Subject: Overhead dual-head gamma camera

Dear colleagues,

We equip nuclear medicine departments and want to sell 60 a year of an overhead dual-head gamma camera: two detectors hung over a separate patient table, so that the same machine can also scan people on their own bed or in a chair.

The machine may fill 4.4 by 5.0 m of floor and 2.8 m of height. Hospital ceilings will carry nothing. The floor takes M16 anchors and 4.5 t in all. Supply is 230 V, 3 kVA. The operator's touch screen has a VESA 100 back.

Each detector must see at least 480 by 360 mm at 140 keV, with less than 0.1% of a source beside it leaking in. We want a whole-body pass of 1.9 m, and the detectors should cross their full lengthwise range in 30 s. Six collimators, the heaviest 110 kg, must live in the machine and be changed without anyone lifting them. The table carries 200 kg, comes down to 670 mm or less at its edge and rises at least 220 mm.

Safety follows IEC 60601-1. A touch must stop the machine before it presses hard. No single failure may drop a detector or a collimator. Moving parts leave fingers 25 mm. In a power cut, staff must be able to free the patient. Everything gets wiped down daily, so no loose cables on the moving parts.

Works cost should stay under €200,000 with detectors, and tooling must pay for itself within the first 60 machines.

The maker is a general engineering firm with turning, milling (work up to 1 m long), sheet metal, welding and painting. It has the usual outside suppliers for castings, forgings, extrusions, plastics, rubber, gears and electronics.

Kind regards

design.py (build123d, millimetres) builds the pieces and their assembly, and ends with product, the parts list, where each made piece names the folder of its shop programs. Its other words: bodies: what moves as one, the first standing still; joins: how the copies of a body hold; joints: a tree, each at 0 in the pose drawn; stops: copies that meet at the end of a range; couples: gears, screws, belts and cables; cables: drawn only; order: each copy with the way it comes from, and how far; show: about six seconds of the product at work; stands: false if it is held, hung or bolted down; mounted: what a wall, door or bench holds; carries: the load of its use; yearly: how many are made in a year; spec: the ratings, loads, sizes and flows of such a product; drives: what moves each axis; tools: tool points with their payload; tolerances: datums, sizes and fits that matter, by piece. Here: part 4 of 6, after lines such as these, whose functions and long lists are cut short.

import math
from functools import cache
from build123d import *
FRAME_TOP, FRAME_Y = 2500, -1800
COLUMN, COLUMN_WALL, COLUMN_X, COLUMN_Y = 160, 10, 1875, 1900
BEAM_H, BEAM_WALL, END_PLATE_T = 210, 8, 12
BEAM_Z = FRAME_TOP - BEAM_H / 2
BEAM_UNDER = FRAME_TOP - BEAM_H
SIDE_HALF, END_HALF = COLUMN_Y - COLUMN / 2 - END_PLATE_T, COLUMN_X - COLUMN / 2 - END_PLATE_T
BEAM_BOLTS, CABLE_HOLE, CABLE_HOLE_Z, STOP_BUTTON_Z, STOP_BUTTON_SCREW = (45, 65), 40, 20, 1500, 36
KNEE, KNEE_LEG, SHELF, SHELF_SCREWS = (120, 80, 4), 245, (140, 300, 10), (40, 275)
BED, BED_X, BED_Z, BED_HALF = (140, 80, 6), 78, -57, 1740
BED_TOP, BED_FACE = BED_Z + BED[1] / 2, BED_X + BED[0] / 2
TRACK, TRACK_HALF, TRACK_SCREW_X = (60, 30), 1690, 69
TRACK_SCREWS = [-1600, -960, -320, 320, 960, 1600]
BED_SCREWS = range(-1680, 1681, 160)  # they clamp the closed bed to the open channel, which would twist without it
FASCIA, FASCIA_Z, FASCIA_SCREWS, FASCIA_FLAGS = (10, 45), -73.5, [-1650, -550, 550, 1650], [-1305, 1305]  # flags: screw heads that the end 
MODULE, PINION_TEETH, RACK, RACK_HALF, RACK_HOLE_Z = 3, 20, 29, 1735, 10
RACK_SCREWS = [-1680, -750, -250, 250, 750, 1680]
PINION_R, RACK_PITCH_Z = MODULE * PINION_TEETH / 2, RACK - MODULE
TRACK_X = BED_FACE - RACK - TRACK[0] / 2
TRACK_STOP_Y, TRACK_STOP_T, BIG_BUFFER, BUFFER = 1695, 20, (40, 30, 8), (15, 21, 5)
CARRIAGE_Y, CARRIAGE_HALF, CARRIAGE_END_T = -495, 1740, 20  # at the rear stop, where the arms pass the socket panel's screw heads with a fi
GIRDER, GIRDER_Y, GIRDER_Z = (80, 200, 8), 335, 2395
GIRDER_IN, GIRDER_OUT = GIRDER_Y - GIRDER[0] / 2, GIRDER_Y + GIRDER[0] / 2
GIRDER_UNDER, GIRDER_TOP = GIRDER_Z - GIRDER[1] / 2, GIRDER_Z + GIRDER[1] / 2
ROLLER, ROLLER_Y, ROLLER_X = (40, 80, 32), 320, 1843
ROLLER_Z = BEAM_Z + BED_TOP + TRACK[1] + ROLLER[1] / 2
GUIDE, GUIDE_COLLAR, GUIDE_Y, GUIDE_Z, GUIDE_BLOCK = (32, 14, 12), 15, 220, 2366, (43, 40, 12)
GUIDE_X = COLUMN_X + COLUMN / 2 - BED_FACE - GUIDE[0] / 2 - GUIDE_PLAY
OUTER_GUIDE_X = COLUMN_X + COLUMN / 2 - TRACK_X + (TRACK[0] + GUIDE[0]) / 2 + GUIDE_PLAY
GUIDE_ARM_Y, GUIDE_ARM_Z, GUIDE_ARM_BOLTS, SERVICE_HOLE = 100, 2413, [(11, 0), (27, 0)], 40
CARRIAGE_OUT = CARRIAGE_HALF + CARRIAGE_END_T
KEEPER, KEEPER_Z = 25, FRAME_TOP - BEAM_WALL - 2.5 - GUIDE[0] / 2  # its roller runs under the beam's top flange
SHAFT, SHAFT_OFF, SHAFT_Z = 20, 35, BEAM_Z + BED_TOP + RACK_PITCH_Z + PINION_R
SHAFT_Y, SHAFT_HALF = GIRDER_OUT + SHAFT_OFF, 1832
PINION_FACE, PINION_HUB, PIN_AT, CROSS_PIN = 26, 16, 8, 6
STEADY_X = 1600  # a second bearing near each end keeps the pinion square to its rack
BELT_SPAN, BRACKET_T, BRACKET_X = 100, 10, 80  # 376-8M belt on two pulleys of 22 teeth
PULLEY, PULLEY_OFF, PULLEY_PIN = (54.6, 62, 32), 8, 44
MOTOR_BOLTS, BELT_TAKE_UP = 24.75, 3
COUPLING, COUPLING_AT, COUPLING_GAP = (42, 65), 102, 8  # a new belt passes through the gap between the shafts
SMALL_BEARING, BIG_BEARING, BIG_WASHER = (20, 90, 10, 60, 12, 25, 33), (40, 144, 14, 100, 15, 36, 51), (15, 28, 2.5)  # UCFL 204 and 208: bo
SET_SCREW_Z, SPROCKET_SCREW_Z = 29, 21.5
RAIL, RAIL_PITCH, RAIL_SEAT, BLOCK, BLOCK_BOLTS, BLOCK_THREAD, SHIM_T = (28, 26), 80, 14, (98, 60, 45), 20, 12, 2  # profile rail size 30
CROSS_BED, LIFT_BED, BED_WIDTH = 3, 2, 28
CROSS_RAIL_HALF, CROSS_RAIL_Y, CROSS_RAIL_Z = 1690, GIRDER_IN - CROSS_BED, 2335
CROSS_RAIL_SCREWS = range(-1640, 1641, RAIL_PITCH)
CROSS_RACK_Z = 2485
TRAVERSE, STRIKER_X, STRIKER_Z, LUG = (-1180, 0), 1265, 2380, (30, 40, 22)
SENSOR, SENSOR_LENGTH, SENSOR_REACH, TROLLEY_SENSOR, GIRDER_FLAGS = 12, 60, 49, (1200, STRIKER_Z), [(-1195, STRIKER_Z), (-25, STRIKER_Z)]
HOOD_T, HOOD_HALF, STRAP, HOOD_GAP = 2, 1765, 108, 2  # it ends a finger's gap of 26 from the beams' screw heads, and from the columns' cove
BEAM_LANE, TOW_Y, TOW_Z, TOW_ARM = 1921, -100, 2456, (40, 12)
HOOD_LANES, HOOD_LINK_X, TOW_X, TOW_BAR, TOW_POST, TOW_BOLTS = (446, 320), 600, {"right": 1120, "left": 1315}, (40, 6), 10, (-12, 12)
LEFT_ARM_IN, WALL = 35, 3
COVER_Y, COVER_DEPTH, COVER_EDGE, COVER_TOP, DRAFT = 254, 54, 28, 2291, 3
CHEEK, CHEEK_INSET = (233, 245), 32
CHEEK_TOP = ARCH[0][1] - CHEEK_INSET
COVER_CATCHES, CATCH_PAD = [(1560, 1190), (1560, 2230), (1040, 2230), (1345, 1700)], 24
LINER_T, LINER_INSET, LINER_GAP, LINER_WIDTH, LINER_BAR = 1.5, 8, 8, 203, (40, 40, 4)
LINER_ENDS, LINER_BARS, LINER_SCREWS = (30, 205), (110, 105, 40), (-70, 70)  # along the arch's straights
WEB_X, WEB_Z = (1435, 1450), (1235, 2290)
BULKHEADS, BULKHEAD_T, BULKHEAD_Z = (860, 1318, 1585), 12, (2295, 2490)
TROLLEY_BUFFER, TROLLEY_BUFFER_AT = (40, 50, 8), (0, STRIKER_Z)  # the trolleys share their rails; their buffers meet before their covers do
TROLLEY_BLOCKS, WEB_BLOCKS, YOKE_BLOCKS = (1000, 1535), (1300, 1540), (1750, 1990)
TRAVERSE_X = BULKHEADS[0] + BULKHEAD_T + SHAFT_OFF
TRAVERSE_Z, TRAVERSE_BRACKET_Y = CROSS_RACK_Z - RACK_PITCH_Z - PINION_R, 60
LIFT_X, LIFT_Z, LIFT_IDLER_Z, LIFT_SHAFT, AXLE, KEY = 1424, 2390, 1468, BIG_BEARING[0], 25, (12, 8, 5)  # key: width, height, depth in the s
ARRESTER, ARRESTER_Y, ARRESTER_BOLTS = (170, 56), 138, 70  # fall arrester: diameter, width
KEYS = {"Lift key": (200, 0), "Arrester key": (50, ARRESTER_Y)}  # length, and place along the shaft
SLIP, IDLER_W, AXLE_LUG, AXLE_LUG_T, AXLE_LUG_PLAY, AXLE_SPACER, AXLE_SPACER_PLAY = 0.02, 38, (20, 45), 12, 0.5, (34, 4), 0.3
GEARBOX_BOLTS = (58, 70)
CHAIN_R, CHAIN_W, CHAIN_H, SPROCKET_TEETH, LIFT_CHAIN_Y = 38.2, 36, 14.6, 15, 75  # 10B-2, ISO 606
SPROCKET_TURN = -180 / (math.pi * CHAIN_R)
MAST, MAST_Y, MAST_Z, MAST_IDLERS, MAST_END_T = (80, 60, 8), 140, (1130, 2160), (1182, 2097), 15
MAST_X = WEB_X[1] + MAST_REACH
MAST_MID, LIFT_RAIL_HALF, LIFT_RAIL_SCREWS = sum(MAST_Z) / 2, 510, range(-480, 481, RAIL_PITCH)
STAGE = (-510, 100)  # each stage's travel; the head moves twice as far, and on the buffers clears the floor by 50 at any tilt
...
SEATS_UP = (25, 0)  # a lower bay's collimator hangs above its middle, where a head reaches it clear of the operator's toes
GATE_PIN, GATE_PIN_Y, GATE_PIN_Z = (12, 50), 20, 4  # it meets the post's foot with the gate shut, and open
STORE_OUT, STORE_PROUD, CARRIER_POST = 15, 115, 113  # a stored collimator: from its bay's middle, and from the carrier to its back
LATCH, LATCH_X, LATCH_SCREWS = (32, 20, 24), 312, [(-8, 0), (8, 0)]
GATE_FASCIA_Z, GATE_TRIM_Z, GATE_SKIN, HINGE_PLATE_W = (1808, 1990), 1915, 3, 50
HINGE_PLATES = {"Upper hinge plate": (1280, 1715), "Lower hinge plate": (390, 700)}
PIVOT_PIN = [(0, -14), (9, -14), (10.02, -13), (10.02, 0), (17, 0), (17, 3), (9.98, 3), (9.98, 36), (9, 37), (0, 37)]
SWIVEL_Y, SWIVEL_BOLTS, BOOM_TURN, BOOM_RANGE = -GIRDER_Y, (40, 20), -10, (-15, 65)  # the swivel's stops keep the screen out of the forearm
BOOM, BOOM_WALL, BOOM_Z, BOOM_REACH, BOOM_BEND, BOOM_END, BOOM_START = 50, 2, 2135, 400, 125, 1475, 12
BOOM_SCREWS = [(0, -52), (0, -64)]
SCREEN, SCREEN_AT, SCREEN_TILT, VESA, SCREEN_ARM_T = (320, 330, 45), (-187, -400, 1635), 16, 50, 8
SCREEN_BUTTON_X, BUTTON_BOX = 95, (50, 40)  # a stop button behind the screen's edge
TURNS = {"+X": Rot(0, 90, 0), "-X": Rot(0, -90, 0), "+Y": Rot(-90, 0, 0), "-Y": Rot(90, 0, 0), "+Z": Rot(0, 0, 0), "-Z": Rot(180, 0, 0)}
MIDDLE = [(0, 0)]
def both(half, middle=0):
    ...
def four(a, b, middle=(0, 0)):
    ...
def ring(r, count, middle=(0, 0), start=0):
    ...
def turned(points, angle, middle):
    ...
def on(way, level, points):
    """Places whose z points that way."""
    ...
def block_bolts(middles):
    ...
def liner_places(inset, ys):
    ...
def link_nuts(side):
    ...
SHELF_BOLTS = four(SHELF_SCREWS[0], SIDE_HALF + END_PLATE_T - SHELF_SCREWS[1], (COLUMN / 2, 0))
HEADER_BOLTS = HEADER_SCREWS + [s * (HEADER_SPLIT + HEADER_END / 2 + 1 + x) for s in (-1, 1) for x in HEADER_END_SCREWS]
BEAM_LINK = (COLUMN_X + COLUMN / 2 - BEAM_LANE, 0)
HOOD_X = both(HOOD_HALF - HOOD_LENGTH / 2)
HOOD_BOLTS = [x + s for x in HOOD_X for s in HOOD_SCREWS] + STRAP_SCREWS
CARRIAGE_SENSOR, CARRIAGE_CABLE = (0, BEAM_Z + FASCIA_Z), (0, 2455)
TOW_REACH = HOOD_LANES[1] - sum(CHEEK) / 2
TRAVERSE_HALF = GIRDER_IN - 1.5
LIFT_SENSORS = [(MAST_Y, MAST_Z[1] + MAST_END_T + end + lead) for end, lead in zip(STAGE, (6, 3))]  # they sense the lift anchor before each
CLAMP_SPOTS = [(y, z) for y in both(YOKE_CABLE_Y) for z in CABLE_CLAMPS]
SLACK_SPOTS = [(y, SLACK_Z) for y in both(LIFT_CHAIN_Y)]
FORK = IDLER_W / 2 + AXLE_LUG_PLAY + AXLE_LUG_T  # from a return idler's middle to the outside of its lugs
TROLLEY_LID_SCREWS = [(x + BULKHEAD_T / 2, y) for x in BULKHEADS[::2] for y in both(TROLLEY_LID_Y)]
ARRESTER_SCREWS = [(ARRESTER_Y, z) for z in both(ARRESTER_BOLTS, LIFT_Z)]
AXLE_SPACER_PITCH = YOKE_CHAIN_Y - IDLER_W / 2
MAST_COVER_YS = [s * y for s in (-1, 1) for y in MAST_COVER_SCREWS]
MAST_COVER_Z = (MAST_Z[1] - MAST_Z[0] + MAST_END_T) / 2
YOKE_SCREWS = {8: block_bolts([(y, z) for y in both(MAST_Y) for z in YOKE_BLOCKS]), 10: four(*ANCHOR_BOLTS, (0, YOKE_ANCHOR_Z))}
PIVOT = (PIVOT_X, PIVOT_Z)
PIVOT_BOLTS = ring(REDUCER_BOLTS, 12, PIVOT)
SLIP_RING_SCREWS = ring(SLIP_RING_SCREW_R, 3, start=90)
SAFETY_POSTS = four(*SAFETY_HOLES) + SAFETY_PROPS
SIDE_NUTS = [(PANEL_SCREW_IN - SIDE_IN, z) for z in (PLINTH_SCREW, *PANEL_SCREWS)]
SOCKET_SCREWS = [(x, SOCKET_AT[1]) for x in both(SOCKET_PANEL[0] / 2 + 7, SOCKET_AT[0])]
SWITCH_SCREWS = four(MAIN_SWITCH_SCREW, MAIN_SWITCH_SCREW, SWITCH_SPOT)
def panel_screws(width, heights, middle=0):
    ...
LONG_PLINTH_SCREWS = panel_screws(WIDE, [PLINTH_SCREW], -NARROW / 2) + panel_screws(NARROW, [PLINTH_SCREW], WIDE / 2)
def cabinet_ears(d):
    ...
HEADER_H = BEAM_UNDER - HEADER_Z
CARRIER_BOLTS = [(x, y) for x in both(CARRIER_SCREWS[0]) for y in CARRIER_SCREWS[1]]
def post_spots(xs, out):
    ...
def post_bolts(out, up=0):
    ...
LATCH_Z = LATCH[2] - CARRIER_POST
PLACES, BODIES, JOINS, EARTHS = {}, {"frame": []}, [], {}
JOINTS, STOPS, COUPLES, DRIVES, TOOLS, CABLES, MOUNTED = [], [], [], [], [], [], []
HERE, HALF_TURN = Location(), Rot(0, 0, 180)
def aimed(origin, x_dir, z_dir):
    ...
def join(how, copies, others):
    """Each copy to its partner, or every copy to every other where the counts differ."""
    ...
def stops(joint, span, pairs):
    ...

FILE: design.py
def fit_side_beam(stage, side):
    """With its track in it, it slides in and out sideways on the columns' shelves, so the shored carriage can be freed while the columns stand."""
    inward = stage.at(Pos(side * (COLUMN_X + COLUMN / 2), FRAME_Y, BEAM_Z) * Rot(0, 0, 90 + 90 * side))
    whole = inward.bench(f"side beam {side}")
    section, plates = weld_beam(whole, "Side beam", SIDE_HALF)
    track = whole.bench(f"track {side}")
    bed = track.put("Track bed")
    track.put("Track stop", [Pos(0, y, 0) for y in both(TRACK_STOP_Y + TRACK_STOP_T / 2)], weld=bed)
    track.put("Track")
    track.screws("Button screw M6x40", "+Z", BED_TOP + TRACK[1], [(TRACK_SCREW_X, y) for y in TRACK_SCREWS])
    rack = track.put("Rack", [Pos(BED_FACE - RACK / 2, 0, BED_TOP) * Rot(0, 0, -90)], "+X")
    track.screws("Cap screw M8x30", "+X", BED_FACE - 9, [(y, BED_TOP + RACK_HOLE_Z) for y in RACK_SCREWS])
    buffers = [track.screws("Track buffer", way, y, [(TRACK_X, ROLLER_Z - BEAM_Z)])[0] for way, y in zip(("+Y", "-Y"), both(TRACK_STOP_Y))]
    track.put("Beam fascia", way="+X")
    track.screws("Button screw M6x16", "+X", BED_FACE + FASCIA[0], [(y, FASCIA_Z) for y in FASCIA_SCREWS])
    track.screws("Cap screw M6x16", "+X", BED_FACE + FASCIA[0], [(y, FASCIA_Z) for y in FASCIA_FLAGS])
    if side > 0:
        track.link_end("Flat link end", Pos(*BEAM_LINK, BED_TOP) * Rot(0, 0, 90))
    whole.mount(track, "+X")
    whole.screws("Button screw M8x16", "-X", 0, [(y, BED_Z) for y in BED_SCREWS])
    whole.screws("Blanking plug", "-X", 0, [(0, ROLLER_Z - BEAM_Z)], press=section)
    inward.mount(whole, "-X", 200)
    bolt_beam(inward, SIDE_HALF, plates, (35, 30))
    inward.screws("Cap screw M8x20", "-Z", -BEAM_H / 2 - SHELF[2], SHELF_BOLTS)
    return rack[0], buffers


def weld_beam(stage, piece, half):
    section = stage.put(piece)
    return section, [stage.put("Beam end plate", [Pos(COLUMN / 2, y, 0)], way, weld=section) for way, y in zip(("-Y", "+Y"), both(half + END_PLATE_T / 2))]


def bolt_beam(stage, half, plates, lane=None):
    """lane: where the screws pass along the beam, if its track is in it."""
    for way, s, y, plate in zip(("+Y", "-Y"), (1, -1), both(half), plates):
        spots = four(*BEAM_BOLTS, (COLUMN / 2, 0))
        if lane:
            for x, z in spots:
                stage.put("Cap screw M10x25", on(way, y, [(x, z)]), [(0, s * 27, 0), (lane[0] - x, 0, lane[1] - z), (0, s * 1200, 0), (300, 0, 0)])
        else:
            stage.screws("Cap screw M10x25", way, y, spots)
        stage.screws("Wide cable bush", way, y, [(COLUMN / 2, CABLE_HOLE_Z)], press=plate, travel=30)


def fit_end_beam(stage, name):
    bench = stage.bench(name)
    _, plates = weld_beam(bench, "End beam", END_HALF)
    stage.mount(bench, "+Z")
    bolt_beam(stage, END_HALF, plates)


def fit_outer_guide(stage):
    """In the coordinates of its seat."""
    arm, x = stage.bench("outer guide"), OUTER_GUIDE_X - CARRIAGE_OUT
    arm.put("Guide arm")
    arm.put("Guide roller", [Pos(x, 0, 0)], "-Z")
    arm.screws("Guide roller nut", "+Z", GUIDE_BLOCK[2], [(x, 0)], travel=20)
    stage.mount(arm, [(0, 0, 16), (-191, 0, 0), (0, 0, 200)])
    stage.screws("Cap screw M8x25", "+Z", GUIDE_BLOCK[2], GUIDE_ARM_BOLTS)


def fit_rack_drive(stage, name, shaft_piece, half, middle, walls, toward, along, steadies=()):
    """Gearmotor, belt, cross shaft and two pinions, in the drive bracket's coordinates. The racks lie toward +z or -z, and the shaft stands so far along them."""
    turns, rotor = name + " shaft", name + " motor"
    phase = math.pi / PINION_TEETH - along / PINION_R
    tooth = (math.sin(phase), 0, toward * math.cos(phase))
    free = "+X" if tooth[0] > 0 else "-X"
    on_shaft = lambda y, way=1: aimed((SHAFT_OFF, y, 0), tooth, (0, way, 0))
    upright = lambda y, way: aimed((SHAFT_OFF, y, 0), (0, 0, 1), (0, way, 0))
    for way, y in [*zip((-1, 1, -1), (-BRACKET_T / 2, *both(walls, middle))), *((way, y + way * BRACKET_T / 2) for way, y in zip((1, -1), steadies))]:
        seat = stage.at(upright(y, way))
        seat.bearing("Shaft", SMALL_BEARING, turns, [(0, 0, 10), (300, 0, 0)])
        seat.put("Cap screw M10x25", on("+Z", SMALL_BEARING[4], [(x, 0) for x in both(SMALL_BEARING[1] / 2)]), [(0, 0, 50), (300, 0, 0)])
    motor = stage.at(on("+Y", -BRACKET_T / 2, [(SHAFT_OFF, -BELT_SPAN)])[0])
    (case,), (output,) = motor.unit([("Axis gearmotor", None), ("Axis gearmotor shaft", rotor)], [HERE], [(0, 0, -72), (0, 150, 0)] if toward < 0 else [(0, 0, -72), (150, 0, 0)])
    motor.screws("Cap screw M5x20", "+Z", BRACKET_T, four(MOTOR_BOLTS, MOTOR_BOLTS))
    small = motor.keyed("Motor pulley", Pos(0, 0, BRACKET_T + PULLEY_OFF), [(0, 0, 55), (0, -300, 0)], rotor, 16, PULLEY_PIN)
    pulley = stage.put("Shaft pulley", [on_shaft(BRACKET_T / 2 + PULLEY_OFF)], "+X", turns)
    shafts = stage.put(shaft_piece, [on_shaft(middle)], "-Y", turns) + stage.put(shaft_piece + " end", [on_shaft(middle)], "+Y", turns)
    belt = stage.put("Axis belt", [aimed((SHAFT_OFF, BRACKET_T / 2 + PULLEY_OFF + 2 + PULLEY[2] / 2, 0), (0, 0, -1), (0, 1, 0))], "wound")  # through the shafts' gap
    stage.at(on_shaft(BRACKET_T / 2 + PULLEY_OFF)).put("Cross pin", on("+X", -18, [(0, PULLEY_PIN)]), free, turns, press=shafts[:1] + pulley)
    for way, turn in (([(0, 0, -12), (60, 0, 0), (0, 0, 200)], Rot(0, 180, 0)), ("+Z", HERE)):
        stage.put("Coupling half", [Pos(SHAFT_OFF, COUPLING_AT, 0) * turn], way, turns, clamp=shafts)
    pinions = []
    for way, shaft in zip((-1, 1), shafts):
        end = stage.at(on_shaft(middle + way * (half - PINION_FACE - PINION_HUB), way), turns)
        pinions += end.put("Pinion")
        end.put("Cross pin", on("+X", -18, [(0, PIN_AT)]), free, press=[shaft] + pinions[-1:])
    stage.joint(turns, "hinge", turns, (SHAFT_OFF, 0, 0), "+Y")
    stage.joint(rotor, "hinge", rotor, (SHAFT_OFF, 0, -BELT_SPAN), "+Y")
    COUPLES.append({"follows": rotor, "drive": turns, "between": small + pulley, "belt": belt[0]})
    return pinions, [case, output]


def rack_couple(name, pinion, rack, sign):
    COUPLES.insert(0, {"follows": name + " shaft", "drive": name, "ratio": sign * 180 / (math.pi * PINION_R), "between": [pinion, rack]})


def fit_column(stage, name):
    """The top segment with its two drives."""
    cheek_y = sum(CHEEK) / 2
    first = stage.put("Cheek", [Pos(0, cheek_y, 0)], "-Y")
    walls = stage.put("Column web", way="-Y") + stage.put("Gearbox wall", [Pos(BULKHEADS[1], 0, 0)], "-Y")
    walls += stage.put("Trolley end", [Pos(x, 0, 0) for x in BULKHEADS[::2]], "-Y") + stage.put("Liner bar", liner_places(LINER_INSET, [0]), "-Y")
    lug_ys = [y for middle in both(LIFT_CHAIN_Y) for y in both(FORK - AXLE_LUG_T / 2, middle)]
    stage.put("Axle lug", [Pos(LIFT_X, y, LIFT_IDLER_Z) for y in lug_ys], "+X", weld=walls[:1])
    second = stage.put("Cheek", [Pos(0, -cheek_y, 0)], "-Y")
    join("weld", walls, first + second)
    striker = stage.put("Traverse lug", [Pos(STRIKER_X, -CHEEK[1], STRIKER_Z) * HALF_TURN], "-Y", weld=second)
    drive = stage.at(Pos(TRAVERSE_X - SHAFT_OFF, TRAVERSE_BRACKET_Y, TRAVERSE_Z))
    drive.put("Drive bracket", weld=walls[2:3])
    pinions, motor = fit_rack_drive(drive, name + " traverse", "Traverse shaft", TRAVERSE_HALF, -TRAVERSE_BRACKET_Y, CHEEK[0], 1, TRAVERSE_X - (LEFT_ARM_IN if name == "left" else 0))
    DRIVES.append({"joint": name + " traverse", "by": motor, "rated": 600, "peak": 1400, "speed": 80, "brake": True})
    stage.screws("Trolley buffer", "-X", BULKHEADS[0], [TROLLEY_BUFFER_AT])
    stage.switch("-Y", CHEEK[0], TROLLEY_SENSOR, SENSOR_REACH + CROSS_BED)
    for point in LIFT_SENSORS:
        stage.switch("-X", WEB_X[0], point, WEB_X[1] - WEB_X[0] + 1)
    stage.screws("Cable clamp", "-X", WEB_X[0], CLAMP_SPOTS, travel=15)
    for place in on("-X", WEB_X[0], SLACK_SPOTS):
        stage.slack_switch(place)
    for place in on("+X", WEB_X[1], [(y, WEB_LINK_Z) for y in both(YOKE_CABLE_Y)]):
        stage.link_end("Narrow link end", place)

    turns = name + " lift shaft"
    hoist = stage.bench(name + " lift drive", Pos(LIFT_X, 0, LIFT_Z))
    on_shaft = lambda y: aimed((0, y, 0), (-1, 0, 0), (0, 1, 0))
    hoist.put("Lift shaft", [Rot(0, 0, 90)], body=turns)
    for key in KEYS:
        hoist.put(key, [Rot(0, 0, 90)], body=turns)
    gear = hoist.copy("Lift gearmotor") + hoist.copy("Lift worm wheel", [on_shaft(0)], turns)
    hoist.step(gear, "+Y")
    sprockets = [hoist.keyed("Drive sprocket", on_shaft(y), way, turns, LIFT_SHAFT, SPROCKET_SCREW_Z)[0] for way, y in zip(("-Y", "+Y"), both(LIFT_CHAIN_Y))]
    hoist.step(hoist.copy("Fall arrester", [Pos(0, ARRESTER_Y, 0)]) + hoist.copy("Fall arrester hub", [on_shaft(ARRESTER_Y)], turns), "+Y", 130)
    seats = [aimed((0, s * CHEEK[0], 0), (1, 0, 0), (0, -s, 0)) for s in (-1, 1)]
    for seat in seats:
        hoist.at(seat).bearing("Lift", BIG_BEARING, turns, "-Z")
    stage.mount(hoist, "+Z")
    stage.screws("Cap screw M10x25", "-X", BULKHEADS[1], four(*GEARBOX_BOLTS, (0, LIFT_Z)) + ARRESTER_SCREWS)
    for seat in seats:
        flange, bolts = stage.at(Pos(LIFT_X, 0, LIFT_Z) * seat), [(x, 0) for x in both(BIG_BEARING[1] / 2)]
        flange.screws("Washer M14", "+Z", BIG_BEARING[4], bolts, travel=40)
        flange.screws("Hexagon screw M14x30", "+Z", BIG_BEARING[4] + BIG_WASHER[2], bolts, travel=32)
    stage.box("Arm drive", "-X", BULKHEADS[1], [ARM_DRIVE_AT])
    stage.earth(name + " arm", "-X", BULKHEADS[1], ARM_EARTH, 100)
    returns, _ = stage.idlers(name + " return idlers", "Return", LIFT_X, LIFT_IDLER_Z, LIFT_CHAIN_Y, "+X")
    stage.put("Column axle", on("+Y", 0, [(LIFT_X, LIFT_IDLER_Z)]), "+Y", travel=360)
    stage.screws("Set screw M5x6", "-X", LIFT_X - (SHAFT - SLIP) / 2 - 6, [(y, LIFT_IDLER_Z) for y in lug_ys[::3]])

    fit_middle_segment(stage, name, sprockets[0], returns[0])
    stage.joint(turns, "hinge", turns, (LIFT_X, 0, LIFT_Z), "+Y")
    DRIVES.append({"joint": name + " lift", "by": gear, "rated": 11000, "peak": 22000, "speed": 20, "brake": True})
    return pinions, striker[0]


def fit_anchor(stage, name, z, body, switches=()):
    """A welded bracket with the ends of both yoke chains; the one on the column has their switches."""
    bracket = stage.bench(name, Pos(0, 0, z), body)
    tongue = bracket.put("Chain anchor")
    bracket.put("Anchor foot", way="+X", weld=tongue)
    bracket.put("Anchor shelf", way="-X", weld=tongue)
    eyes = bracket.chain_ends([Pos(CHAIN_R, y, -ANCHOR_SHELF_T / 2) for y in both(YOKE_CHAIN_Y)], ANCHOR_SHELF_T)
    for y in switches:
        bracket.slack_switch(Pos(SLACK_X, y, ANCHOR_SHELF_T / 2))
    stage.mount(bracket, "+X")
    return tongue[0], eyes[0]


def fit_middle_segment(stage, name, sprocket, returning):
    """The lift chains raise it. The yoke's chains run round its idlers and are anchored to the column too, so the yoke moves on it as far again."""
    mast = stage.bench(name + " middle segment", Pos(MAST_X, 0, 0), name + " mast")
    ends = mast.put("Mast end", [Pos(0, 0, MAST_Z[0] - MAST_END_T)])
    masts = mast.put("Mast", [Pos(0, y, 0) for y in both(MAST_Y)], weld=ends)
    ends = mast.put("Mast end", [Pos(0, 0, MAST_Z[1])], weld=masts)
    mast.put("Lift anchor", [Pos(0, 0, MAST_Z[1] + MAST_END_T)], weld=ends)
    lift_eyes = mast.chain_ends([Pos(LIFT_CHAIN_X, y, MAST_Z[1] + MAST_END_T) for y in both(LIFT_CHAIN_Y)], LIFT_ANCHOR_T)
    low, high = (mast.screws("Lift buffer", way, z, [(x, 0) for x in both(LIFT_BUFFER_X)], travel=15) for way, z in zip(("+Z", "-Z"), MAST_Z))
    idlers = []
    for level, z in zip((" lower idlers", " upper idlers"), MAST_IDLERS):
        wheels, _ = mast.idlers(name + level, "Idler", 0, z, YOKE_CHAIN_Y, "+X")
        spacers = [y for middle in both(YOKE_CHAIN_Y) for y in both((IDLER_W + AXLE_SPACER_PITCH) / 2, middle)]
        for y in spacers:
            mast.put("Axle spacer", on("+Y", y, [(0, z)]), "+X")
        mast.put("Mast axle", on("+Y", 0, [(0, z)]), "+Y", travel=350)
        mast.screws("Set screw M5x6", "+X", (AXLE - SLIP) / 2 + 6, [(y, z) for y in spacers[::3]])
        idlers += wheels[:1]
    for way, s, heights, body in (("-X", -1, WEB_BLOCKS, stage.body), ("+X", 1, YOKE_BLOCKS, name + " yoke")):
        seats, level, blocks = [(y, MAST_MID) for y in both(MAST_Y)], s * (MAST[0] / 2 + LIFT_BED), []
        mast.put("Lift rail bed", on(way, s * MAST[0] / 2, seats), "poured", glue=masts)
        for y, middle in seats:
            blocks += mast.step(mast.copy("Lift rail", on(way, level, [(y, middle)])) + mast.copy("Lift block", on(way, level, [(y, z) for z in heights]), body), way)[1:]
        mast.rail_screws(way, level + s * RAIL_SEAT, [(y, middle + z) for y, middle in seats for z in LIFT_RAIL_SCREWS], blocks, heights, (0, 0, -120 * s))
    web_tongue, web_eye = fit_anchor(mast.at(HALF_TURN), name + " web anchor", WEB_ANCHOR_Z, stage.body, both(YOKE_CHAIN_Y))
    yoke_tongue, yoke_eye = fit_anchor(mast, name + " yoke anchor", YOKE_ANCHOR_Z, name + " yoke")
    loop = lambda x, y, z: aimed((x, y, z), (0, 0, 1), (0, 1, 0))
    yoke_chain = mast.put("Yoke chain", [loop(0, y, MAST_IDLERS[0]) for y in both(YOKE_CHAIN_Y)], "wound")[0]
    for side in (mast, mast.at(HALF_TURN)):
        side.put("Mast cover", [Pos(MAST_COVER_X, 0, MAST_MID) * Rot(angle, 0, 0) for angle in (0, 180)], "-Z", travel=2 * MAST_COVER_Z + 20)
        side.screws("Button screw M4x8", "+X", MAST_COVER_X + LINER_T, [(y, z) for y in MAST_COVER_YS for z in both(MAST_COVER_Z, MAST_MID)])
    stage.mount(mast, "+X")
    for z, anchor_z, way in zip(WEB_BLOCKS, both(ANCHOR_BOLTS[1], WEB_ANCHOR_Z), ([(-36, 0, 0), (0, 0, -250)], "-X")):
        stage.put("Cap screw M8x25", on("-X", WEB_X[0], block_bolts([(y, z) for y in both(MAST_Y)])), way)
        stage.put("Cap screw M10x25", on("-X", WEB_X[0], [(y, anchor_z) for y in both(ANCHOR_BOLTS[0])]), way)
    chain = stage.put("Lift chain", [loop(LIFT_X, y, LIFT_IDLER_Z) for y in both(LIFT_CHAIN_Y)], "wound")[0]

    lift, reach, turns, (lower, upper) = name + " lift", name + " extension", name + " lift shaft", idlers
    stage.joint(lift, "slide", name + " mast", (MAST_X, 0, PIVOT_Z), "+Z", STAGE)
    mast.joint(reach, "slide", name + " yoke", (0, 0, PIVOT_Z), "+Z", STAGE)
    stops(lift, STAGE, [(high[0], web_tongue), (low[0], web_tongue)])
    stops(reach, STAGE, [(low[1], yoke_tongue), (high[1], yoke_tongue)])
    COUPLES.append({"follows": turns, "drive": lift, "ratio": SPROCKET_TURN, "between": [lift_eyes[0], sprocket], "belt": chain})
    COUPLES.append({"follows": name + " return idlers", "drive": turns, "between": [returning, sprocket], "belt": chain})
    COUPLES.append({"follows": name + " upper idlers", "drive": lift, "ratio": SPROCKET_TURN, "between": [yoke_eye, upper], "belt": yoke_chain})
    COUPLES.append({"follows": name + " lower idlers", "drive": name + " upper idlers", "between": [lower, upper], "belt": yoke_chain})
    COUPLES.append({"follows": reach, "drive": name + " upper idlers", "ratio": 1 / SPROCKET_TURN, "between": [upper, yoke_eye], "belt": yoke_chain})


def fit_collimator(stage, name, kind, way):
    bench = stage.bench(name)
    frame = bench.put("Collimator frame")
    bench.put("Pad plug", [Pos(PAD_CONTACT)], press=frame)
    bench.put(kind + " core", way="-Z", glue=frame)
    retainer = bench.put("Core retainer", way="-Z", travel=200)
    bench.screws("Countersunk screw M4x12", "-Z", RETAINER_Z[0], RETAINER_SCREWS)
    bench.put("Pinhole pad" if kind == "Pinhole" else "Collision pad", way="-Z", travel=200, glue=bench.put("Pad tape", way="-Z", travel=200, glue=retainer))
    stage.mount(bench, way)
    return frame

def fit_pins(stage, spots, z, holders):
    """The four fixed pins on which a collimator's tabs hang."""
    stage.put("Collimator pin", [Pos(x + PIN_BLOCK[0] / 2, y, z) * TURNS["+X"] for x, y in spots], "+X", travel=40, press=holders)


def fit_detector(stage, name):
    base = stage.put("Head base")
    sides = stage.put("Head side", [Pos(0, y, 0) for y in both(CASE_Y - CASE_T / 2)], weld=base)
    ends = stage.put("Head end", [Pos(x, 0, 0) for x in both(CASE_X - CASE_T / 2)], weld=base)
    for end in ends:
        join("weld", [end], sides)
    hubs = [stage.put("Head hub", [place], way, weld=[side])[0] for way, place, side in zip(("-Y", "+Y"), pivot_places(CASE_Y), sides)]
    spots, level = [(x, y) for x in PIN_BLOCK_X for y in both(HEAD_PIN_Y)], COLLIMATOR_Z - COLLIMATOR_T / 2
    fit_pins(stage, spots, level, stage.put("Pin block", [Pos(*at, level) for at in spots], "-Z", weld=base))
    stage.put("Lead floor", travel=180, glue=base)
    stage.screws("Can washer", "+Z", BASE_Z[1], four(*CAN_LUGS))
    walls = stage.put("Lead side", [Pos(0, y, 0) for y in both(WELL[1] - LEAD_WALL / 2)], travel=180, glue=sides)
    walls += stage.put("Lead end", [Pos(x, 0, 0) for x in both(WELL[0] - LEAD_WALL / 2)], travel=180, glue=ends)
    crystal = stage.unit([("Crystal can", None), ("Crystal", None), ("Light guide", None)], [Pos(0, 0, CAN_Z)], "+Z")
    stage.screws("Pressure post", "+Z", CAN_Z + CAN_LUG_T, four(*CAN_LUGS))
    stage.screws("Photomultiplier 76", "+Z", TUBE_Z, BIG_TUBES, glue=crystal[2])  # on optical gel, which does not set: the mat holds them
    stage.screws("Photomultiplier 51", "+Z", TUBE_Z, SMALL_TUBES, glue=crystal[2])
    stage.put("Tube mat", [Pos(0, 0, MAT_Z + MAT_T - MAT_FREE)])
    stage.put("Pressure plate", [Pos(0, 0, MAT_Z + MAT_T)])
    stage.screws("Cap screw M6x20", "+Z", MAT_Z + MAT_T + PRESSURE_T, four(*CAN_LUGS))
    stage.put("Light seal", [Pos(0, 0, LEAD_TOP)], glue=walls)
    lid = stage.bench(name + " head lid", Pos(0, 0, CASE_Z[1]))
    plate = lid.put("Head lid")
    lid.put("Lead lid", way="-Z", glue=plate)
    lid.screws("Lid grommet", "+Z", LID_T, MIDDLE, press=plate)
    stage.mount(lid, "+Z")
    stage.screws("Cap screw M5x12", "+Z", LID_TOP, four(*LID_SCREWS) + four(*LID_END_SCREWS))
    stage.screws("Lead cap post", "+Z", LID_TOP, LEAD_CAP_SCREWS)
    stage.put("Lead cap", [Pos(0, 0, LID_TOP + LEAD_CAP_POST)])
    stage.screws("Cap screw M4x16", "+Z", LID_TOP + LEAD_CAP_POST + LEAD, LEAD_CAP_SCREWS)
    for x, y in PREAMPS:
        stage.at(Pos(x, y, LID_TOP)).board("Preamplifier board", four(*PREAMP_HOLES))
    for piece, middle in HEAD_UNITS.items():
        stage.box(piece, "+Z", LID_TOP, [middle])
    stage.box("Blower", "+Z", LID_TOP, FANS)
    stage.screws("Back cover mount", "+Z", LID_TOP, four(*BACK_SCREWS))
    stage.screws("Front cover mount", "-Z", BASE_Z[0], four(*FRONT_SCREWS))
    stage.earth(name + " head", "+X", CASE_X, HEAD_EARTH)
    stage.screws("Hub bush", "+Z", HUB[2][0], [(0, CABLE_EXIT_Y)], press=hubs[1:], travel=20)
    stage.put("Pad contact", [Pos(PAD_CONTACT)], [(0, 0, 20), (0, -60, 0)], press=base)
    frame = fit_collimator(stage.at(Pos(0, 0, COLLIMATOR_Z)), name + " collimator", "Collimator", [(PIN_OUT + 1, 0, 0), (0, 0, -80)])
    stage.put("Safety catch", [Pos(0, CATCH_Y, BASE_Z[1])], [(0, 0, 32), (0, 60, 0)])
    stage.screws("Cap screw M4x12", "+Z", BASE_Z[1] + 4, [(x, CATCH_Y) for x in CATCH_SCREWS])
    TOOLS.append({"on": frame[0], "at": stage.point(0, 0, COLLIMATOR_Z - COLLIMATOR_T), "payload_kg": 110})
    return hubs


def close_detector(stage, name):
    """Lock and covers come after the trunnions' pins, which they hide."""
    lock = stage.at(Pos(*LOCK_AT, BASE_Z[1]))
    (motor,), (pin,) = lock.unit([("Lock motor", None), ("Lock pin", name + " lock")], [HERE], [(0, 0, 30), (0, -8, 0), (0, 0, 300)])
    lock.screws("Cap screw M4x12", "+Z", 4, LOCK_SCREWS)
    lock.joint(name + " lock", "slide", name + " lock", (0, 0, 0), "+Z", (0, LOCK_STROKE))
    stops(name + " lock", (0, LOCK_STROKE), [(pin, motor)] * 2)
    DRIVES.append({"joint": name + " lock", "by": [motor, pin], "rated": 50, "peak": 80, "speed": 10, "brake": True})
    stage.put("Head back cover", way=[(0, 0, 270), (700, 0, 0)])
    stage.screws("Countersunk screw M4x12", "+Z", HEAD_BACK, four(*BACK_SCREWS))
    stage.put("Head front cover", [Pos(0, 0, HEAD_SEAM - 1) * TURNS["-Z"]], "-Z")
    stage.screws("Countersunk screw M4x12", "-Z", HEAD_FACE, four(*FRONT_SCREWS))


def pivot_places(y):
    """On the head's two sides, pointing outward, with their y toward its back."""
    return [Pos(0, -y, 0) * TURNS["-Y"], Pos(0, y, 0) * TURNS["+Y"] * HALF_TURN]


HEAD = Pos(PIVOT_X, 0, PIVOT_Z) * Rot(0, 90 - HEAD_TILT, 0) * HALF_TURN


def hang_yoke(stage, name):
    """Yoke and head are wheeled in as one, and raised to the blocks; then the column's back is closed."""
    bench = stage.bench(name + " yoke")
    fit_yoke(bench, name)
    stage.mount(bench, [(65, 0, 0), (0, 0, -900)])
    for d, (_, depth) in YOKE_BORES.items():
        stage.screws(f"Cap screw M{d}x25", "+X", YOKE_X + YOKE_T - depth, YOKE_SCREWS[d])
    column, x = stage.at(body=name + " column"), BULKHEADS[2] + BULKHEAD_T
    column.screws("Column cover post", "+X", x, BACK_COVER_SCREWS, travel=15)
    column.put("Column back cover", [Pos(x + BACK_COVER_POST + SHEET, 0, 0) * Rot(0, 0, 90)], [(24, 0, 0), (0, 0, -70), (400, 0, 0)])
    column.screws("Button screw M4x8", "+X", x + BACK_COVER_POST + SHEET, BACK_COVER_SCREWS, travel=20)


def fit_yoke(stage, name):
    tube = stage.put("Cross tube", [Pos(CROSS_TUBE_X, 0, CROSS_TUBE_Z)])
    packer = stage.put("Yoke packer", [Pos(YOKE_X + YOKE_T, 0, CROSS_TUBE_Z)], "-X", weld=tube)
    plate = stage.put("Yoke plate", way="-X", weld=packer)
    tabs = [aimed((YOKE_X - YOKE_TAB[2], s * YOKE_CABLE_Y, YOKE_LINK_Z), (0, 0, s), (-1, 0, 0)) for s in (-1, 1)]
    stage.put("Yoke tab", tabs, "-X", weld=plate)
    for way, s in (("-Y", -1), ("+Y", 1)):
        forearm = stage.put("Forearm plate", [Pos(0, s * (FOREARM_Y + FOREARM_T / 2), 0)], way, weld=tube)
        stage.put("Forearm rib", [Pos(x, s * (FOREARM_OUT + RIB[1] / 2), z) * Rot(0, -slope, 0) for x, z, slope in FOREARM_RIBS], way, weld=forearm)
        if s < 0:
            stage.screws("Stop lug", way, -FOREARM_OUT, [(PIVOT_X + STOP_LUG_R, PIVOT_Z)], weld=forearm)

    for tab in tabs:
        stage.link_end("Narrow link end", tab)
    stage.screws("Cable bush", "-X", CROSS_TUBE_X - CROSS_TUBE[1] / 2, [(y, CROSS_TUBE_Z) for y in both(YOKE_CABLE_Y)], press=tube)
    stage.button("+X", CROSS_TUBE_X + CROSS_TUBE[1] / 2, (0, CROSS_TUBE_Z))

    pivot, generator, rotor = name + " pivot", name + " wave generator", name + " pivot motor"
    head = stage.at(HEAD, name + " head")
    detector = head.bench(name + " detector")
    hubs = fit_detector(detector, name)
    stage.mount(detector, "-X")
    driven, idle = pivot_places(TRUNNION_Y)
    seats = on("+Y", FOREARM_OUT, [PIVOT]) + on("-Y", -FOREARM_OUT, [PIVOT])
    gear = stage.bench(name + " pivot gear")
    turning = gear.at(HEAD * driven * Pos(0, 0, FOREARM_OUT - TRUNNION_Y), head.body)
    parts = gear.step(gear.copy("Reducer housing", seats[:1]) + turning.copy("Reducer output") + gear.copy("Wave generator", seats[:1], generator), "+Y")
    trunnions = gear.put("Drive trunnion", [HEAD * driven], "-Y", head.body)
    turning.screws("Cap screw M8x25", "-Z", -10, ring(OUTPUT_BOLTS, 6))
    stage.mount(gear, "+Y")
    stage.screws("Cap screw M6x25", "+Y", FOREARM_OUT + 15, PIVOT_BOLTS)
    stage.put("Bearing housing", seats[1:], "-Y")
    stage.screws("Cap screw M6x30", "-Y", -FOREARM_OUT - 17, PIVOT_BOLTS[1::2])
    _, inner = stage.unit([("Pivot bearing outer ring", None), ("Pivot bearing inner ring", head.body)], [seats[1] * Pos(0, 0, -4)], "-Y")
    trunnions += head.put("Hollow trunnion", [idle], "+Y", press=inner)
    head.at(idle).screws("Stop pin", "-Y", -STOP_PIN_R, [(0, STOP_PIN_Z)], press=trunnions[1:])
    end = head.at(idle * Pos(0, 0, TRUNNION_END))
    stage.step(end.copy("Slip ring rotor") + stage.copy("Slip ring stator", [seats[1] * Pos(0, 0, TRUNNION_END - TRUNNION_SEAT)]), "-Y")
    end.screws("Cap screw M4x12", "+Z", SLIP_RING_FLANGE[1], SLIP_RING_SCREWS, travel=60)
    for y, trunnion, hub in zip(both(TRUNNION_PIN_Y), trunnions, hubs):
        for way, x in (("+X", 14.5), ("-X", -14.5)):
            head.screws("Trunnion pin", way, x, [(y, 0)], press=[trunnion, hub])
    motor = stage.at(on("+Y", FOREARM_OUT, [PIVOT_MOTOR])[0] * Rot(0, 0, -PIVOT_MOTOR_SLOPE))
    (case,), (output,) = motor.unit([("Pivot gearmotor", None), ("Pivot gearmotor shaft", rotor)], [HERE], "+Z")
    motor.screws("Cap screw M5x16", "+Z", 6, PIVOT_MOTOR_BOLTS)
    pulleys = motor.keyed("Pivot pulley", Pos(0, 0, PIVOT_PULLEY_Y - FOREARM_OUT), "+Z", rotor, 16, SET_SCREW_Z)
    pulleys += stage.keyed("Pivot pulley", *on("+Y", PIVOT_PULLEY_Y, [PIVOT]), "+Y", generator, 16, SET_SCREW_Z)
    belt = stage.put("Pivot belt", [on("+Y", PIVOT_PULLEY_Y + 2 + PIVOT_PULLEY[2] / 2, [PIVOT])[0] * Rot(0, 0, -PIVOT_BELT_SLOPE)], "wound")
    stage.joint(pivot, "hinge", head.body, (PIVOT_X, 0, PIVOT_Z), "+Y", PIVOT_RANGE)
    stage.joint(generator, "hinge", generator, (PIVOT_X, FOREARM_OUT, PIVOT_Z), "+Y")
    motor.joint(rotor, "hinge", rotor, (0, 0, 0), "+Z")
    COUPLES.append({"follows": generator, "drive": pivot, "ratio": -100, "between": [parts[2], parts[1]], "unit": True})
    COUPLES.append({"follows": rotor, "drive": generator, "between": pulleys, "belt": belt[0]})
    DRIVES.append({"joint": pivot, "by": [case, output], "rated": 178, "peak": 433, "speed": 12, "brake": True})

    close_detector(head, name)
    for way, s, piece, turn in (("-Y", -1, "Forearm cover A", HERE), ("+Y", 1, "Forearm cover B", HALF_TURN)):
        catches = stage.screws("Forearm cover mount", way, s * FOREARM_OUT, FOREARM_MOUNTS) + stage.screws("Forearm cover catch", way, s * FOREARM_OUT, FOREARM_CATCH)
        stage.put(piece, [turn * Pos(0, -FOREARM_Y, 0) * TURNS["-Y"]], way, glue=catches)


def cover_column(stage):
    stage.put("Trolley lid", [Pos(0, 0, BULKHEAD_Z[1])])
    stage.screws("Button screw M4x8", "+Z", BULKHEAD_Z[1] + LINER_T, TROLLEY_LID_SCREWS)
    for y in both((LINER_WIDTH + LINER_GAP) / 2):
        stage.put("Arch liner", [Pos(0, y, 0)], (-1, 0, -1), travel=60)
        for place in liner_places(LINER_INSET - LINER_T, [y]):
            stage.at(place).screws("Button screw M4x8", "+Z", 0, [(0, along) for along in LINER_SCREWS])
    for way, s, piece, turn in (("-Y", -1, "Column cover A", HERE), ("+Y", 1, "Column cover B", HALF_TURN)):
        catches = stage.screws("Short cover catch", way, s * CHEEK[1], COVER_CATCHES)
        stage.put(piece, [turn * Pos(0, COVER_DEPTH - COVER_Y, 0) * TURNS["-Y"]], way, glue=catches)


ARMS = {"right": HERE, "left": Pos(LEFT_ARM_IN, 0, 0) * HALF_TURN}
LUG_X = (STRIKER_X + TRAVERSE[0] - LUG[0] - BUFFER[1], STRIKER_X + TRAVERSE[1] + LUG[0] + BUFFER[1])
GUIDE_SEAT = Pos(-CARRIAGE_OUT, GUIDE_ARM_Y, GUIDE_ARM_Z) * HALF_TURN


def fit_carriage(stage):
    sides = [stage, stage.at(HALF_TURN)]
    girders = stage.put("Girder", [turn * Pos(0, -GIRDER_Y, 0) for turn in (HERE, HALF_TURN)])
    for way, s in (("-X", -1), ("+X", 1)):
        end = stage.put("Carriage end", [Pos(s * (CARRIAGE_HALF + CARRIAGE_END_T / 2), 0, 0)], way, weld=girders)
        stage.screws("Stub axle", way, s * CARRIAGE_OUT, [(y, ROLLER_Z) for y in both(ROLLER_Y)], weld=end)
        if s < 0:
            stage.put("Guide block", [HALF_TURN * Pos(CARRIAGE_OUT, y, GUIDE_Z) for y in both(GUIDE_Y)], way, weld=end)
            stage.put("Guide seat", [GUIDE_SEAT], way, weld=end)
        else:
            stage.put("Tow arm", [Pos(CARRIAGE_OUT, TOW_Y, TOW_Z)], way, weld=end)
        stage.screws("Keeper", way, s * CARRIAGE_OUT, [(y, KEEPER_Z) for y in both(GUIDE_Y)], weld=end)
    drive = stage.at(Pos(-BRACKET_X, GIRDER_OUT, SHAFT_Z) * Rot(0, 0, 90))
    drive.put("Drive bracket", way="+X", weld=girders[1:])
    steadies = both(STEADY_X, -BRACKET_X)
    drive.put("Bearing bracket", [Pos(0, y, 0) for y in steadies], "+X", weld=girders[1:])
    for side, girder in zip(sides, girders):
        side.put("Traverse lug", [Pos(x, -GIRDER_IN, STRIKER_Z) for x in LUG_X], "+Y", weld=[girder])
    buffers = [[side.screws("Buffer", way, x + s * LUG[0] / 2, [(LUG[1] / 2 - GIRDER_IN, STRIKER_Z)])[0] for way, s, x in zip(("+X", "-X"), (1, -1), LUG_X)] for side in sides]
    for side in sides:
        side.screws("Cap screw M8x12", "+Y", -GIRDER_IN, GIRDER_FLAGS)
    middles = {"right": list(TROLLEY_BLOCKS), "left": [LEFT_ARM_IN - x for x in TROLLEY_BLOCKS]}
    for way, s, girder in zip(("+Y", "-Y"), (-1, 1), girders):
        stage.put("Cross rail bed", on(way, s * GIRDER_IN, [(0, CROSS_RAIL_Z)]), "poured", glue=[girder])
        parts = stage.copy("Cross rail", on(way, s * CROSS_RAIL_Y, [(0, CROSS_RAIL_Z)]))
        for name, xs in middles.items():
            parts += stage.copy("Cross block", on(way, s * CROSS_RAIL_Y, [(x, CROSS_RAIL_Z) for x in xs]), name + " column")
        stage.step(parts, [(0, -s * 120, 0), (0, 0, 300)])
        stage.rail_screws(way, s * (CROSS_RAIL_Y - RAIL_SEAT), [(x, CROSS_RAIL_Z) for x in CROSS_RAIL_SCREWS], parts[1:], sum(middles.values(), []), (-120, 0, 0))
    pinions, motor = fit_rack_drive(drive, "carriage", "Carriage shaft", SHAFT_HALF, -BRACKET_X, CARRIAGE_HALF, -1, CARRIAGE_Y + SHAFT_Y - FRAME_Y, steadies)
    DRIVES.append({"joint": "carriage", "by": motor, "rated": 1000, "peak": 1400, "speed": 100, "brake": True})
    for way, y, girder in (("+Y", -GIRDER_IN, girders[0]), ("-Y", GIRDER_IN, girders[1]), ("+Y", GIRDER_OUT, girders[1])):
        stage.screws("Cable bush", way, y, [GIRDER_CABLE], press=[girder], travel=15)
    stage.screws("Cable bush", "+Y", -GIRDER_IN, [(-GIRDER_CABLE[0], GIRDER_CABLE[1])], press=girders[:1], travel=15)
    stage.screws("Cable bush", "-Z", GIRDER_UNDER, [(0, SWIVEL_Y)], press=girders[:1], travel=15)
    sides[1].box("Carriage drive", "-Y", -GIRDER_OUT, [CARRIAGE_DRIVE_AT])
    stage.screws("Wide cable bush", "-X", CARRIAGE_HALF, [CARRIAGE_CABLE], press=end, travel=30)
    stage.switch("+X", -CARRIAGE_HALF, CARRIAGE_SENSOR, SENSOR_REACH)
    stage.box("Terminal box", "-X", CARRIAGE_HALF, [TERMINAL_BOX_AT])
    stage.earth("carriage", "-X", CARRIAGE_HALF, CARRIAGE_EARTH)
    stage.link_end("Flat link end", Pos(BEAM_LANE, TOW_Y, TOW_Z + TOW_ARM[1]) * Rot(0, 0, 90))
    sides[1].put("Guide roller", [Pos(GUIDE_X, y, GUIDE_Z) for y in both(GUIDE_Y)], "-Z")
    sides[1].screws("Guide roller nut", "+Z", GUIDE_Z + GUIDE_BLOCK[2], [(GUIDE_X, y) for y in both(GUIDE_Y)], travel=20)
    rollers = []
    for side in sides:
        spots = [(y, ROLLER_Z) for y in both(ROLLER_Y)]
        rollers += side.screws("Track roller", "+X", ROLLER_X, spots)
        side.screws("Roller washer", "+X", ROLLER_X + ROLLER[2], spots)
        side.screws("Cap screw M12x25", "+X", ROLLER_X + ROLLER[2] + 4, spots)
        side.put("Cam follower", on("-X", CARRIAGE_OUT + GUIDE_BLOCK[0], [(y, KEEPER_Z) for y in both(GUIDE_Y)]), "+X")
    meshes = []
    for (name, place), ends in zip(ARMS.items(), buffers):
        column = stage.bench(name + " column", place, name + " column")
        gears, striker = fit_column(column, name)
        stage.mount(column, "+Z")
        trolley, spots = stage.at(place, column.body), [(x, CROSS_RAIL_Z) for x in TROLLEY_BLOCKS]
        for way, s in (("+Y", -1), ("-Y", 1)):
            trolley.put("Block shim", on(way, s * (CHEEK[1] + SHIM_T), spots), "-Z")
            trolley.screws("Cap screw M8x25", way, s * CHEEK[0], block_bolts(spots))
        span = [end + (LEFT_ARM_IN if name == "left" else 0) for end in TRAVERSE]
        stage.at(place).joint(name + " traverse", "slide", column.body, (PIVOT_X, 0, CROSS_RAIL_Z), "+X", span, after={other + " lift": -500 for other in ARMS if other != name})  # over the other head; the computer keeps the arms apart
        stops(name + " traverse", span, [(striker, buffer) for buffer in ends])
        meshes.append(gears[0])
    for side, name, pinion in zip(sides, ARMS, meshes):
        rack = side.put("Rack", [Pos(0, RACK / 2 - GIRDER_IN, CROSS_RACK_Z) * Rot(0, 180, 0)])
        side.screws("Cap screw M8x30", "+Y", RACK - 9 - GIRDER_IN, [(x, CROSS_RACK_Z - RACK_HOLE_Z) for x in RACK_SCREWS])
        rack_couple(name + " traverse", pinion, rack[0], -1)
    for name, place in ARMS.items():
        cover_column(stage.at(place, name + " column"))
    return pinions, rollers


BOOM_PLACE = Pos(0, SWIVEL_Y, 0) * Rot(0, 0, BOOM_TURN)
SCREEN_PLACE = Pos(SCREEN_AT) * Rot(SCREEN_TILT, 0, 0)


def finish_carriage(stage):
    """Screen boom and covers."""
    parts = stage.step(stage.copy("Swivel stem", [Pos(0, SWIVEL_Y, 0)]) + stage.copy("Swivel hub", [BOOM_PLACE], "boom") + stage.copy("Swivel cap", [BOOM_PLACE], "boom"), "-Z", 150)[:2]
    stage.screws("Cap screw M8x16", "-Z", GIRDER_UNDER - 8, four(*SWIVEL_BOLTS, (0, SWIVEL_Y)))
    rear = stage.at(HALF_TURN)
    stage.put("Carriage cover", [Pos(x, 0, 0) for x in HOOD_X], "-Y")
    for s, x in zip((1, -1), HOOD_X):
        cover = rear.bench(f"rear cover {s}", Pos(x, 0, 0))
        cover.screws("Clinch nut M4", "-Z", GIRDER_TOP, link_nuts(s), press=cover.put("Carriage cover"), travel=20)
        cover.link_end("Upright link end", Pos(-s * HOOD_LINK_X - x, -HOOD_LANES[0], GIRDER_TOP + HOOD_T))
        rear.mount(cover, "-Y")
    for side in (stage, rear):
        side.put("Cover strap", way="-Y")
        side.screws("Button screw M5x10", "+Z", GIRDER_TOP + HOOD_T, [(x, -GIRDER_Y) for x in HOOD_BOLTS])
    for name, place in ARMS.items():
        tow = stage.at(Pos((place * Pos(TOW_X[name], 0, 0)).position.X, sum(CHEEK) / 2, CHEEK_TOP), name + " column")
        tow.screws("Tow post", "+Z", 0, [(x, 0) for x in TOW_BOLTS])
        tow.put("Tow bar", [Pos(0, 0, TOW_POST)])
        tow.screws("Cap screw M5x12", "+Z", TOW_POST + TOW_BAR[1], [(x, 0) for x in TOW_BOLTS])
        tow.link_end("Upright link end", Pos(0, TOW_REACH, TOW_POST + TOW_BAR[1]))
    boom = stage.bench("boom", BOOM_PLACE, "boom")
    tube = boom.put("Boom")
    screen = boom.at(SCREEN_PLACE)
    screen.put("Screen arm", way="-X", weld=tube)
    screen.screws("Boxed stop button", "+Y", SCREEN_ARM_T, [(SCREEN_BUTTON_X, 0)])
    screen.screws("Cap screw M4x8", "+Y", SCREEN_ARM_T + EAR_T, [(SCREEN_BUTTON_X, z) for z in both(STOP_BUTTON_SCREW)], travel=80)
    boom.screws("Boom grommet", "-Z", BOOM_END, [(0, -BOOM_REACH)], press=tube)
    screen.unit([("Screen", None), ("Screen glass", None)], [HERE], "-Y")
    screen.screws("Cap screw M4x16", "+Y", SCREEN_ARM_T, four(VESA, VESA))
    stage.at(BOOM_PLACE).mount(boom, "-Y")
    stage.at(BOOM_PLACE, "boom").screws("Set screw M5x6", "-Z", BOOM_Z - BOOM / 2 - 6, BOOM_SCREWS[1:])
    stage.at(BOOM_PLACE, "boom").screws("Button screw M5x10", "-Z", BOOM_Z - BOOM / 2 - 6, BOOM_SCREWS[:1])  # its tip enters the tube
    stage.joint("boom", "hinge", "boom", (0, SWIVEL_Y, BOOM_Z), "+Z", BOOM_RANGE, holds_by=parts)
    stops("boom", BOOM_RANGE, [parts] * 2)


def fit_electrics(stage):
    stage.screws("Cable gland", "+Z", CABINET_H, [ROOF_CABLE])
    stage.screws("Gland nut", "-Z", CABINET_H - SHEET, [ROOF_CABLE])
    gear = stage.at(Pos(0, GEAR_PLATE_Y, 0))
    for piece, middles in CABINET_UNITS.items():
        gear.box(piece, "-Y", 0, middles)
    gear.at(on("-Y", 0, [SAFETY_AT])[0]).board("Safety board", SAFETY_POSTS)
    gear.earth("cabinet", "-Y", 0, EARTH_STUD)


def fit_side(stage, name, piece, way):
    bench = stage.bench(name)
    side = bench.put(piece)
    for inward, s in (("+Y", -1), ("-Y", 1)):
        bench.screws("Clinch nut M4", inward, s * (CABINET_DEPTH / 2 - 2 * SHEET), SIDE_NUTS, press=side, travel=20)
    if piece == "Switch side":
        bench.screws("Clinch nut M4", "+X", SHEET, SWITCH_SCREWS, press=side, travel=20)
    stage.mount(bench, way)
    return side


def fit_panel(stage, piece, screws):
    bench = stage.bench(f"{piece} {len(PLACES.get(piece, []))}")
    sheet = bench.put(piece)
    if piece == "Wide panel":
        bench.put("Panel earth stud", on("+Y", 0, [PANEL_STUD]), "-Y", press=sheet)
    if piece == "Socket panel":
        bench.screws("Clinch nut M4", "+Y", SHEET, SOCKET_SCREWS, press=sheet, travel=20)
    stage.mount(bench, "-Y")
    stage.screws("Button screw M4x8", "-Y", 0, screws)


def fit_cabinets(stage):
    for name, x, width, size in (("right", NARROW_X, NARROW, "Narrow"), ("left", -NARROW_X, NARROW, "Narrow"), ("middle", WIDE_X, WIDE, "Wide")):
        carcass = stage.bench(name + " cabinet", Pos(x, 0, 0))
        floor = carcass.put(f"{size} floor")
        sides = []
        for s in (-1, 1):
            piece = "Cabinet side" if x < 0 else "Switch side" if (name, s) == ("right", 1) else "Cabinet partition"
            sides += fit_side(carcass.at(Pos(s * (width / 2 - SIDE_IN), CABINET_DEPTH / 2, 0) * Rot(0, 0, 90 + 90 * s)), f"{name} cabinet side {s}", piece, "-X")
        join("weld", sides, floor)
        if width == WIDE:
            plate = carcass.put("Gear plate", [Pos(0, GEAR_PLATE_Y, 0)], weld=sides)
            carcass.screws("Clinch nut M6", "+Y", GEAR_PLATE_Y + GEAR_PLATE_T, cabinet_ears(6) + [EARTH_STUD], press=plate, travel=20)
        carcass.put(f"{size} roof", [Pos(0, 0, CABINET_H) * Rot(0, 180, 0)], weld=sides)
        for way, s, side in zip(("+X", "-X"), (-1, 1), sides):
            if "partition" in side:
                carcass.screws("Partition grommet", way, s * (width / 2 - SIDE_IN - SHEET), SIDE_CABLE, press=[side], travel=20)
        if width == WIDE:
            fit_electrics(carcass)
        stage.mount(carcass, "+Y" if width == WIDE else [(math.copysign(45, x), 0, 0), (0, 700, 0)])
        MOUNTED.extend(floor)
    front = lambda x: stage.at(Pos(x, 0, 0))
    back = lambda x: stage.at(Pos(x, CABINET_DEPTH, 0) * HALF_TURN)
    for face, piece in ((front(WIDE_X), "Wide panel"), (back(WIDE_X), "Wide panel"), (front(NARROW_X), "Socket panel"), (front(-NARROW_X), "Narrow panel"), *((back(x), "Narrow panel") for x in both(NARROW_X))):
        fit_panel(face, piece, panel_screws(WIDE if piece == "Wide panel" else NARROW, PANEL_SCREWS))
    fit_panel(front(WIDE_X + NARROW / 2), "Long plinth", LONG_PLINTH_SCREWS)
    fit_panel(back(WIDE_X), "Wide plinth", panel_screws(WIDE, [PLINTH_SCREW]))
    for face in (front(-NARROW_X), back(-NARROW_X), back(NARROW_X)):
        fit_panel(face, "Narrow plinth", panel_screws(NARROW, [PLINTH_SCREW]))
    front(NARROW_X).screws("Socket box", "-Y", 0, [SOCKET_AT])
    front(NARROW_X).screws("Button screw M4x8", "-Y", -2, SOCKET_SCREWS)
    switch = stage.at(aimed((NARROW_X + NARROW / 2 - SIDE_IN, *MAIN_SWITCH_AT), (0, 1, 0), (1, 0, 0)))
    switch.put("Main switch")
    switch.screws("Button screw M4x8", "+Z", 3, four(MAIN_SWITCH_SCREW, MAIN_SWITCH_SCREW))


def fit_header(stage):
    middle = HEADER_Z + HEADER_H / 2
    stage.put("Header", [Pos(0, 0, middle)], "+Y")
    stage.put("Header end", [Pos(x, 0, middle) for x in both(HEADER_SPLIT + HEADER_END / 2 + 1)], "+Y")
    stage.screws("Button screw M5x10", "-Z", BEAM_UNDER - SHEET, [(x, HEADER_SCREW_Y) for x in HEADER_BOLTS])


def fit_seat(stage, out):
    """Six posts on a carrier's face, which is z = 0; four of them have pins."""
    pins = post_spots(PIN_BLOCK_X, out)
    posts = stage.put("Carrier post", [Pos(at) for at in pins], "-Z")
    stage.put("Latch post", [Pos(at) for at in post_spots([LATCH_X], out)], "-Z")
    stage.screws("Cap screw M6x16", "+Z", CARRIER_T, post_bolts(out))
    fit_pins(stage, pins, COLLIMATOR_T / 2 - STORE_PROUD, posts)


def fit_latches(stage, out):
    latches = post_spots([LATCH_X], out)
    stage.put("Carrier latch", [Pos(*at, LATCH_Z) for at in latches], "-Z")
    stage.screws("Cap screw M4x25", "-Z", 5 - CARRIER_POST, [point for at in latches for point in turned(LATCH_SCREWS, 0, at)])

def fit_gate(stage, hand, s, post_foot):
    """s is 1 for the right gate. It is lifted over the foot pin and hung on its shelf; then its drive goes in."""
    name, (low, high), outward = hand.lower() + " gate", HINGE_STILES[hand], Rot(0, 0, 90 - 90 * s)
    gate = stage.bench(name, body=name)
    foot = gate.put("Gate foot arm", [Pos(0, 0, low - FOOT_ARM_T / 2) * Rot(0, 90 - 90 * s, 0) * Pos(0, 0, -FOOT_ARM_T / 2)])
    stiles = gate.put(hand + " hinge stile", [Pos(s * STILE_X, 0, 0)], weld=foot)
    rails = []
    for piece, y, z in (("Gate rail", 0, GATE_RAILS_Z[0]), ("Gate waist", (GATE_T - WAIST[0]) / 2, WAIST_Z), ("Gate rail", 0, GATE_RAILS_Z[1]), ("Gate top rail", 0, GATE_RAILS_Z[2])):
        rails += gate.put(piece, [Pos(s * BAY_X, y, z)], "-Y", weld=stiles)
    gate.put("Outer stile", [Pos(s * (GATE_END - OUTER_STILE / 2), 0, 0)], "-Y", weld=rails)
    arm = gate.put("Gate top arm", [Pos(0, 0, high) * outward], weld=stiles)
    for piece in HINGE_PLATES:
        gate.put(piece, [Pos(s * STILE_X, -GATE_T / 2, 0)], "-Y", weld=stiles)
    gate.screws("Hinge bush", "-Z", low - FOOT_ARM_T, MIDDLE, press=foot)
    pin = gate.put("Gate stop pin", [Pos(s * STILE_X, GATE_PIN_Y, GATE_PIN_Z)], "-Z", press=foot)
    bays = [aimed((s * BAY_X, GATE_T / 2 + MOUNT[1], z), (0, 0, 1), (0, 1, 0)) for z in BAYS_Z]
    for k, (bay, piece) in enumerate(zip(bays, ("Carrier", "Twin carrier"))):
        carrier = gate.bench(f"{name} carrier {k}", bay)
        carrier.put(piece, [Pos(0, 0, CARRIER_T / 2) * Rot(90 - 90 * s, 0, 0)])
        fit_seat(carrier.at(Pos(SEATS_UP[k], 0, 0)), s * STORE_OUT)
        if k:
            back = carrier.at(Pos(SPARE_SEAT, 0, CARRIER_T) * TURNS["-Z"])
            fit_seat(back, -s * STORE_OUT)
            fit_latches(back, -s * STORE_OUT)
        for way, level in (("-Z", 0), ("+Z", CARRIER_T)):
            carrier.screws("Carrier bush", way, level, CARRIER_BOLTS)
        carrier.screws("Carrier sleeve", "+Z", 0, CARRIER_BOLTS)
        gate.mount(carrier, "+Y", 150)
        gate.at(bay).screws("Cap screw M5x25", "+Z", CARRIER_T + sum(MOUNT[1:]), CARRIER_BOLTS)
    stage.mount(gate, [(0, 0, POST_FOOT_T + PIVOT_PIN[-1][1] + 1 - (low - FOOT_ARM_T - BUSH[1])), (0, -400, 0)])

    gate, under = stage.at(body=name), high - BUSH[1] - HINGE_SHELF_T
    drive = stage.at(Pos(0, 0, under) * outward)
    (case,), (wheel,) = stage.unit([("Gate gearmotor", None), ("Gate worm wheel", name)], [Pos(0, 0, under) * outward], "-Y")
    shaft = gate.put("Hinge shaft", [Pos(0, 0, high + TOP_ARM_T - HINGE_SHAFT / 2)], "-Z" if s > 0 else "+Z", travel=HINGE_SHAFT + 5)
    drive.screws("Cap screw M8x25", "+Z", HINGE_SHELF_T, GATE_MOTOR_SCREWS)
    for z, hub in ((high + TOP_ARM_T / 2, arm), (under - GATE_GEARBOX[1] + TOP_ARM_T / 2, [wheel])):
        gate.screws("Cross pin", "-Y", 18, [(0, z)], press=shaft + hub)
    fascia = gate.put("Gate fascia", [Pos(0, -(GATE_T + GATE_SKIN) / 2, 0) * outward], "-Y")
    gate.screws("Button screw M5x10", "-Y", -GATE_T / 2 - GATE_SKIN, [(s * BAY_X + x, GATE_RAILS_Z[2]) for x in FASCIA_BOLTS])
    gate.put("Fascia trim", [Pos(0, -(GATE_T + 3 * GATE_SKIN) / 2, 0) * outward], "-Y", glue=fascia)
    for k, bay in enumerate(bays):
        stored = gate.at(bay * Pos(SEATS_UP[k], s * STORE_OUT, -STORE_PROUD) * TURNS["-Z"])
        fit_collimator(stored, f"{name} collimator {k}", "Pinhole" if (s, k) == (-1, 0) else "Collimator", [(PIN_OUT + 1, 0, 0), (0, 0, 300)])
        fit_latches(gate.at(bay * Pos(SEATS_UP[k], 0, 0)), s * STORE_OUT)
    # Open, a gate shows its front to one head and its empty seat to the other, so there are eight seats for six collimators.
    # The computer opens one at a time, with the carriage away, and drives it against its stop.
    stage.joint(name, "hinge", name, (0, 0, WAIST_Z), (0, 0, -s), (0, 90), after={"carriage": -1200})
    stops(name, (0, 90), [(pin[0], post_foot)] * 2)
    DRIVES.append({"joint": name, "by": [case, wheel], "rated": 40, "peak": 80, "speed": 3, "brake": True})
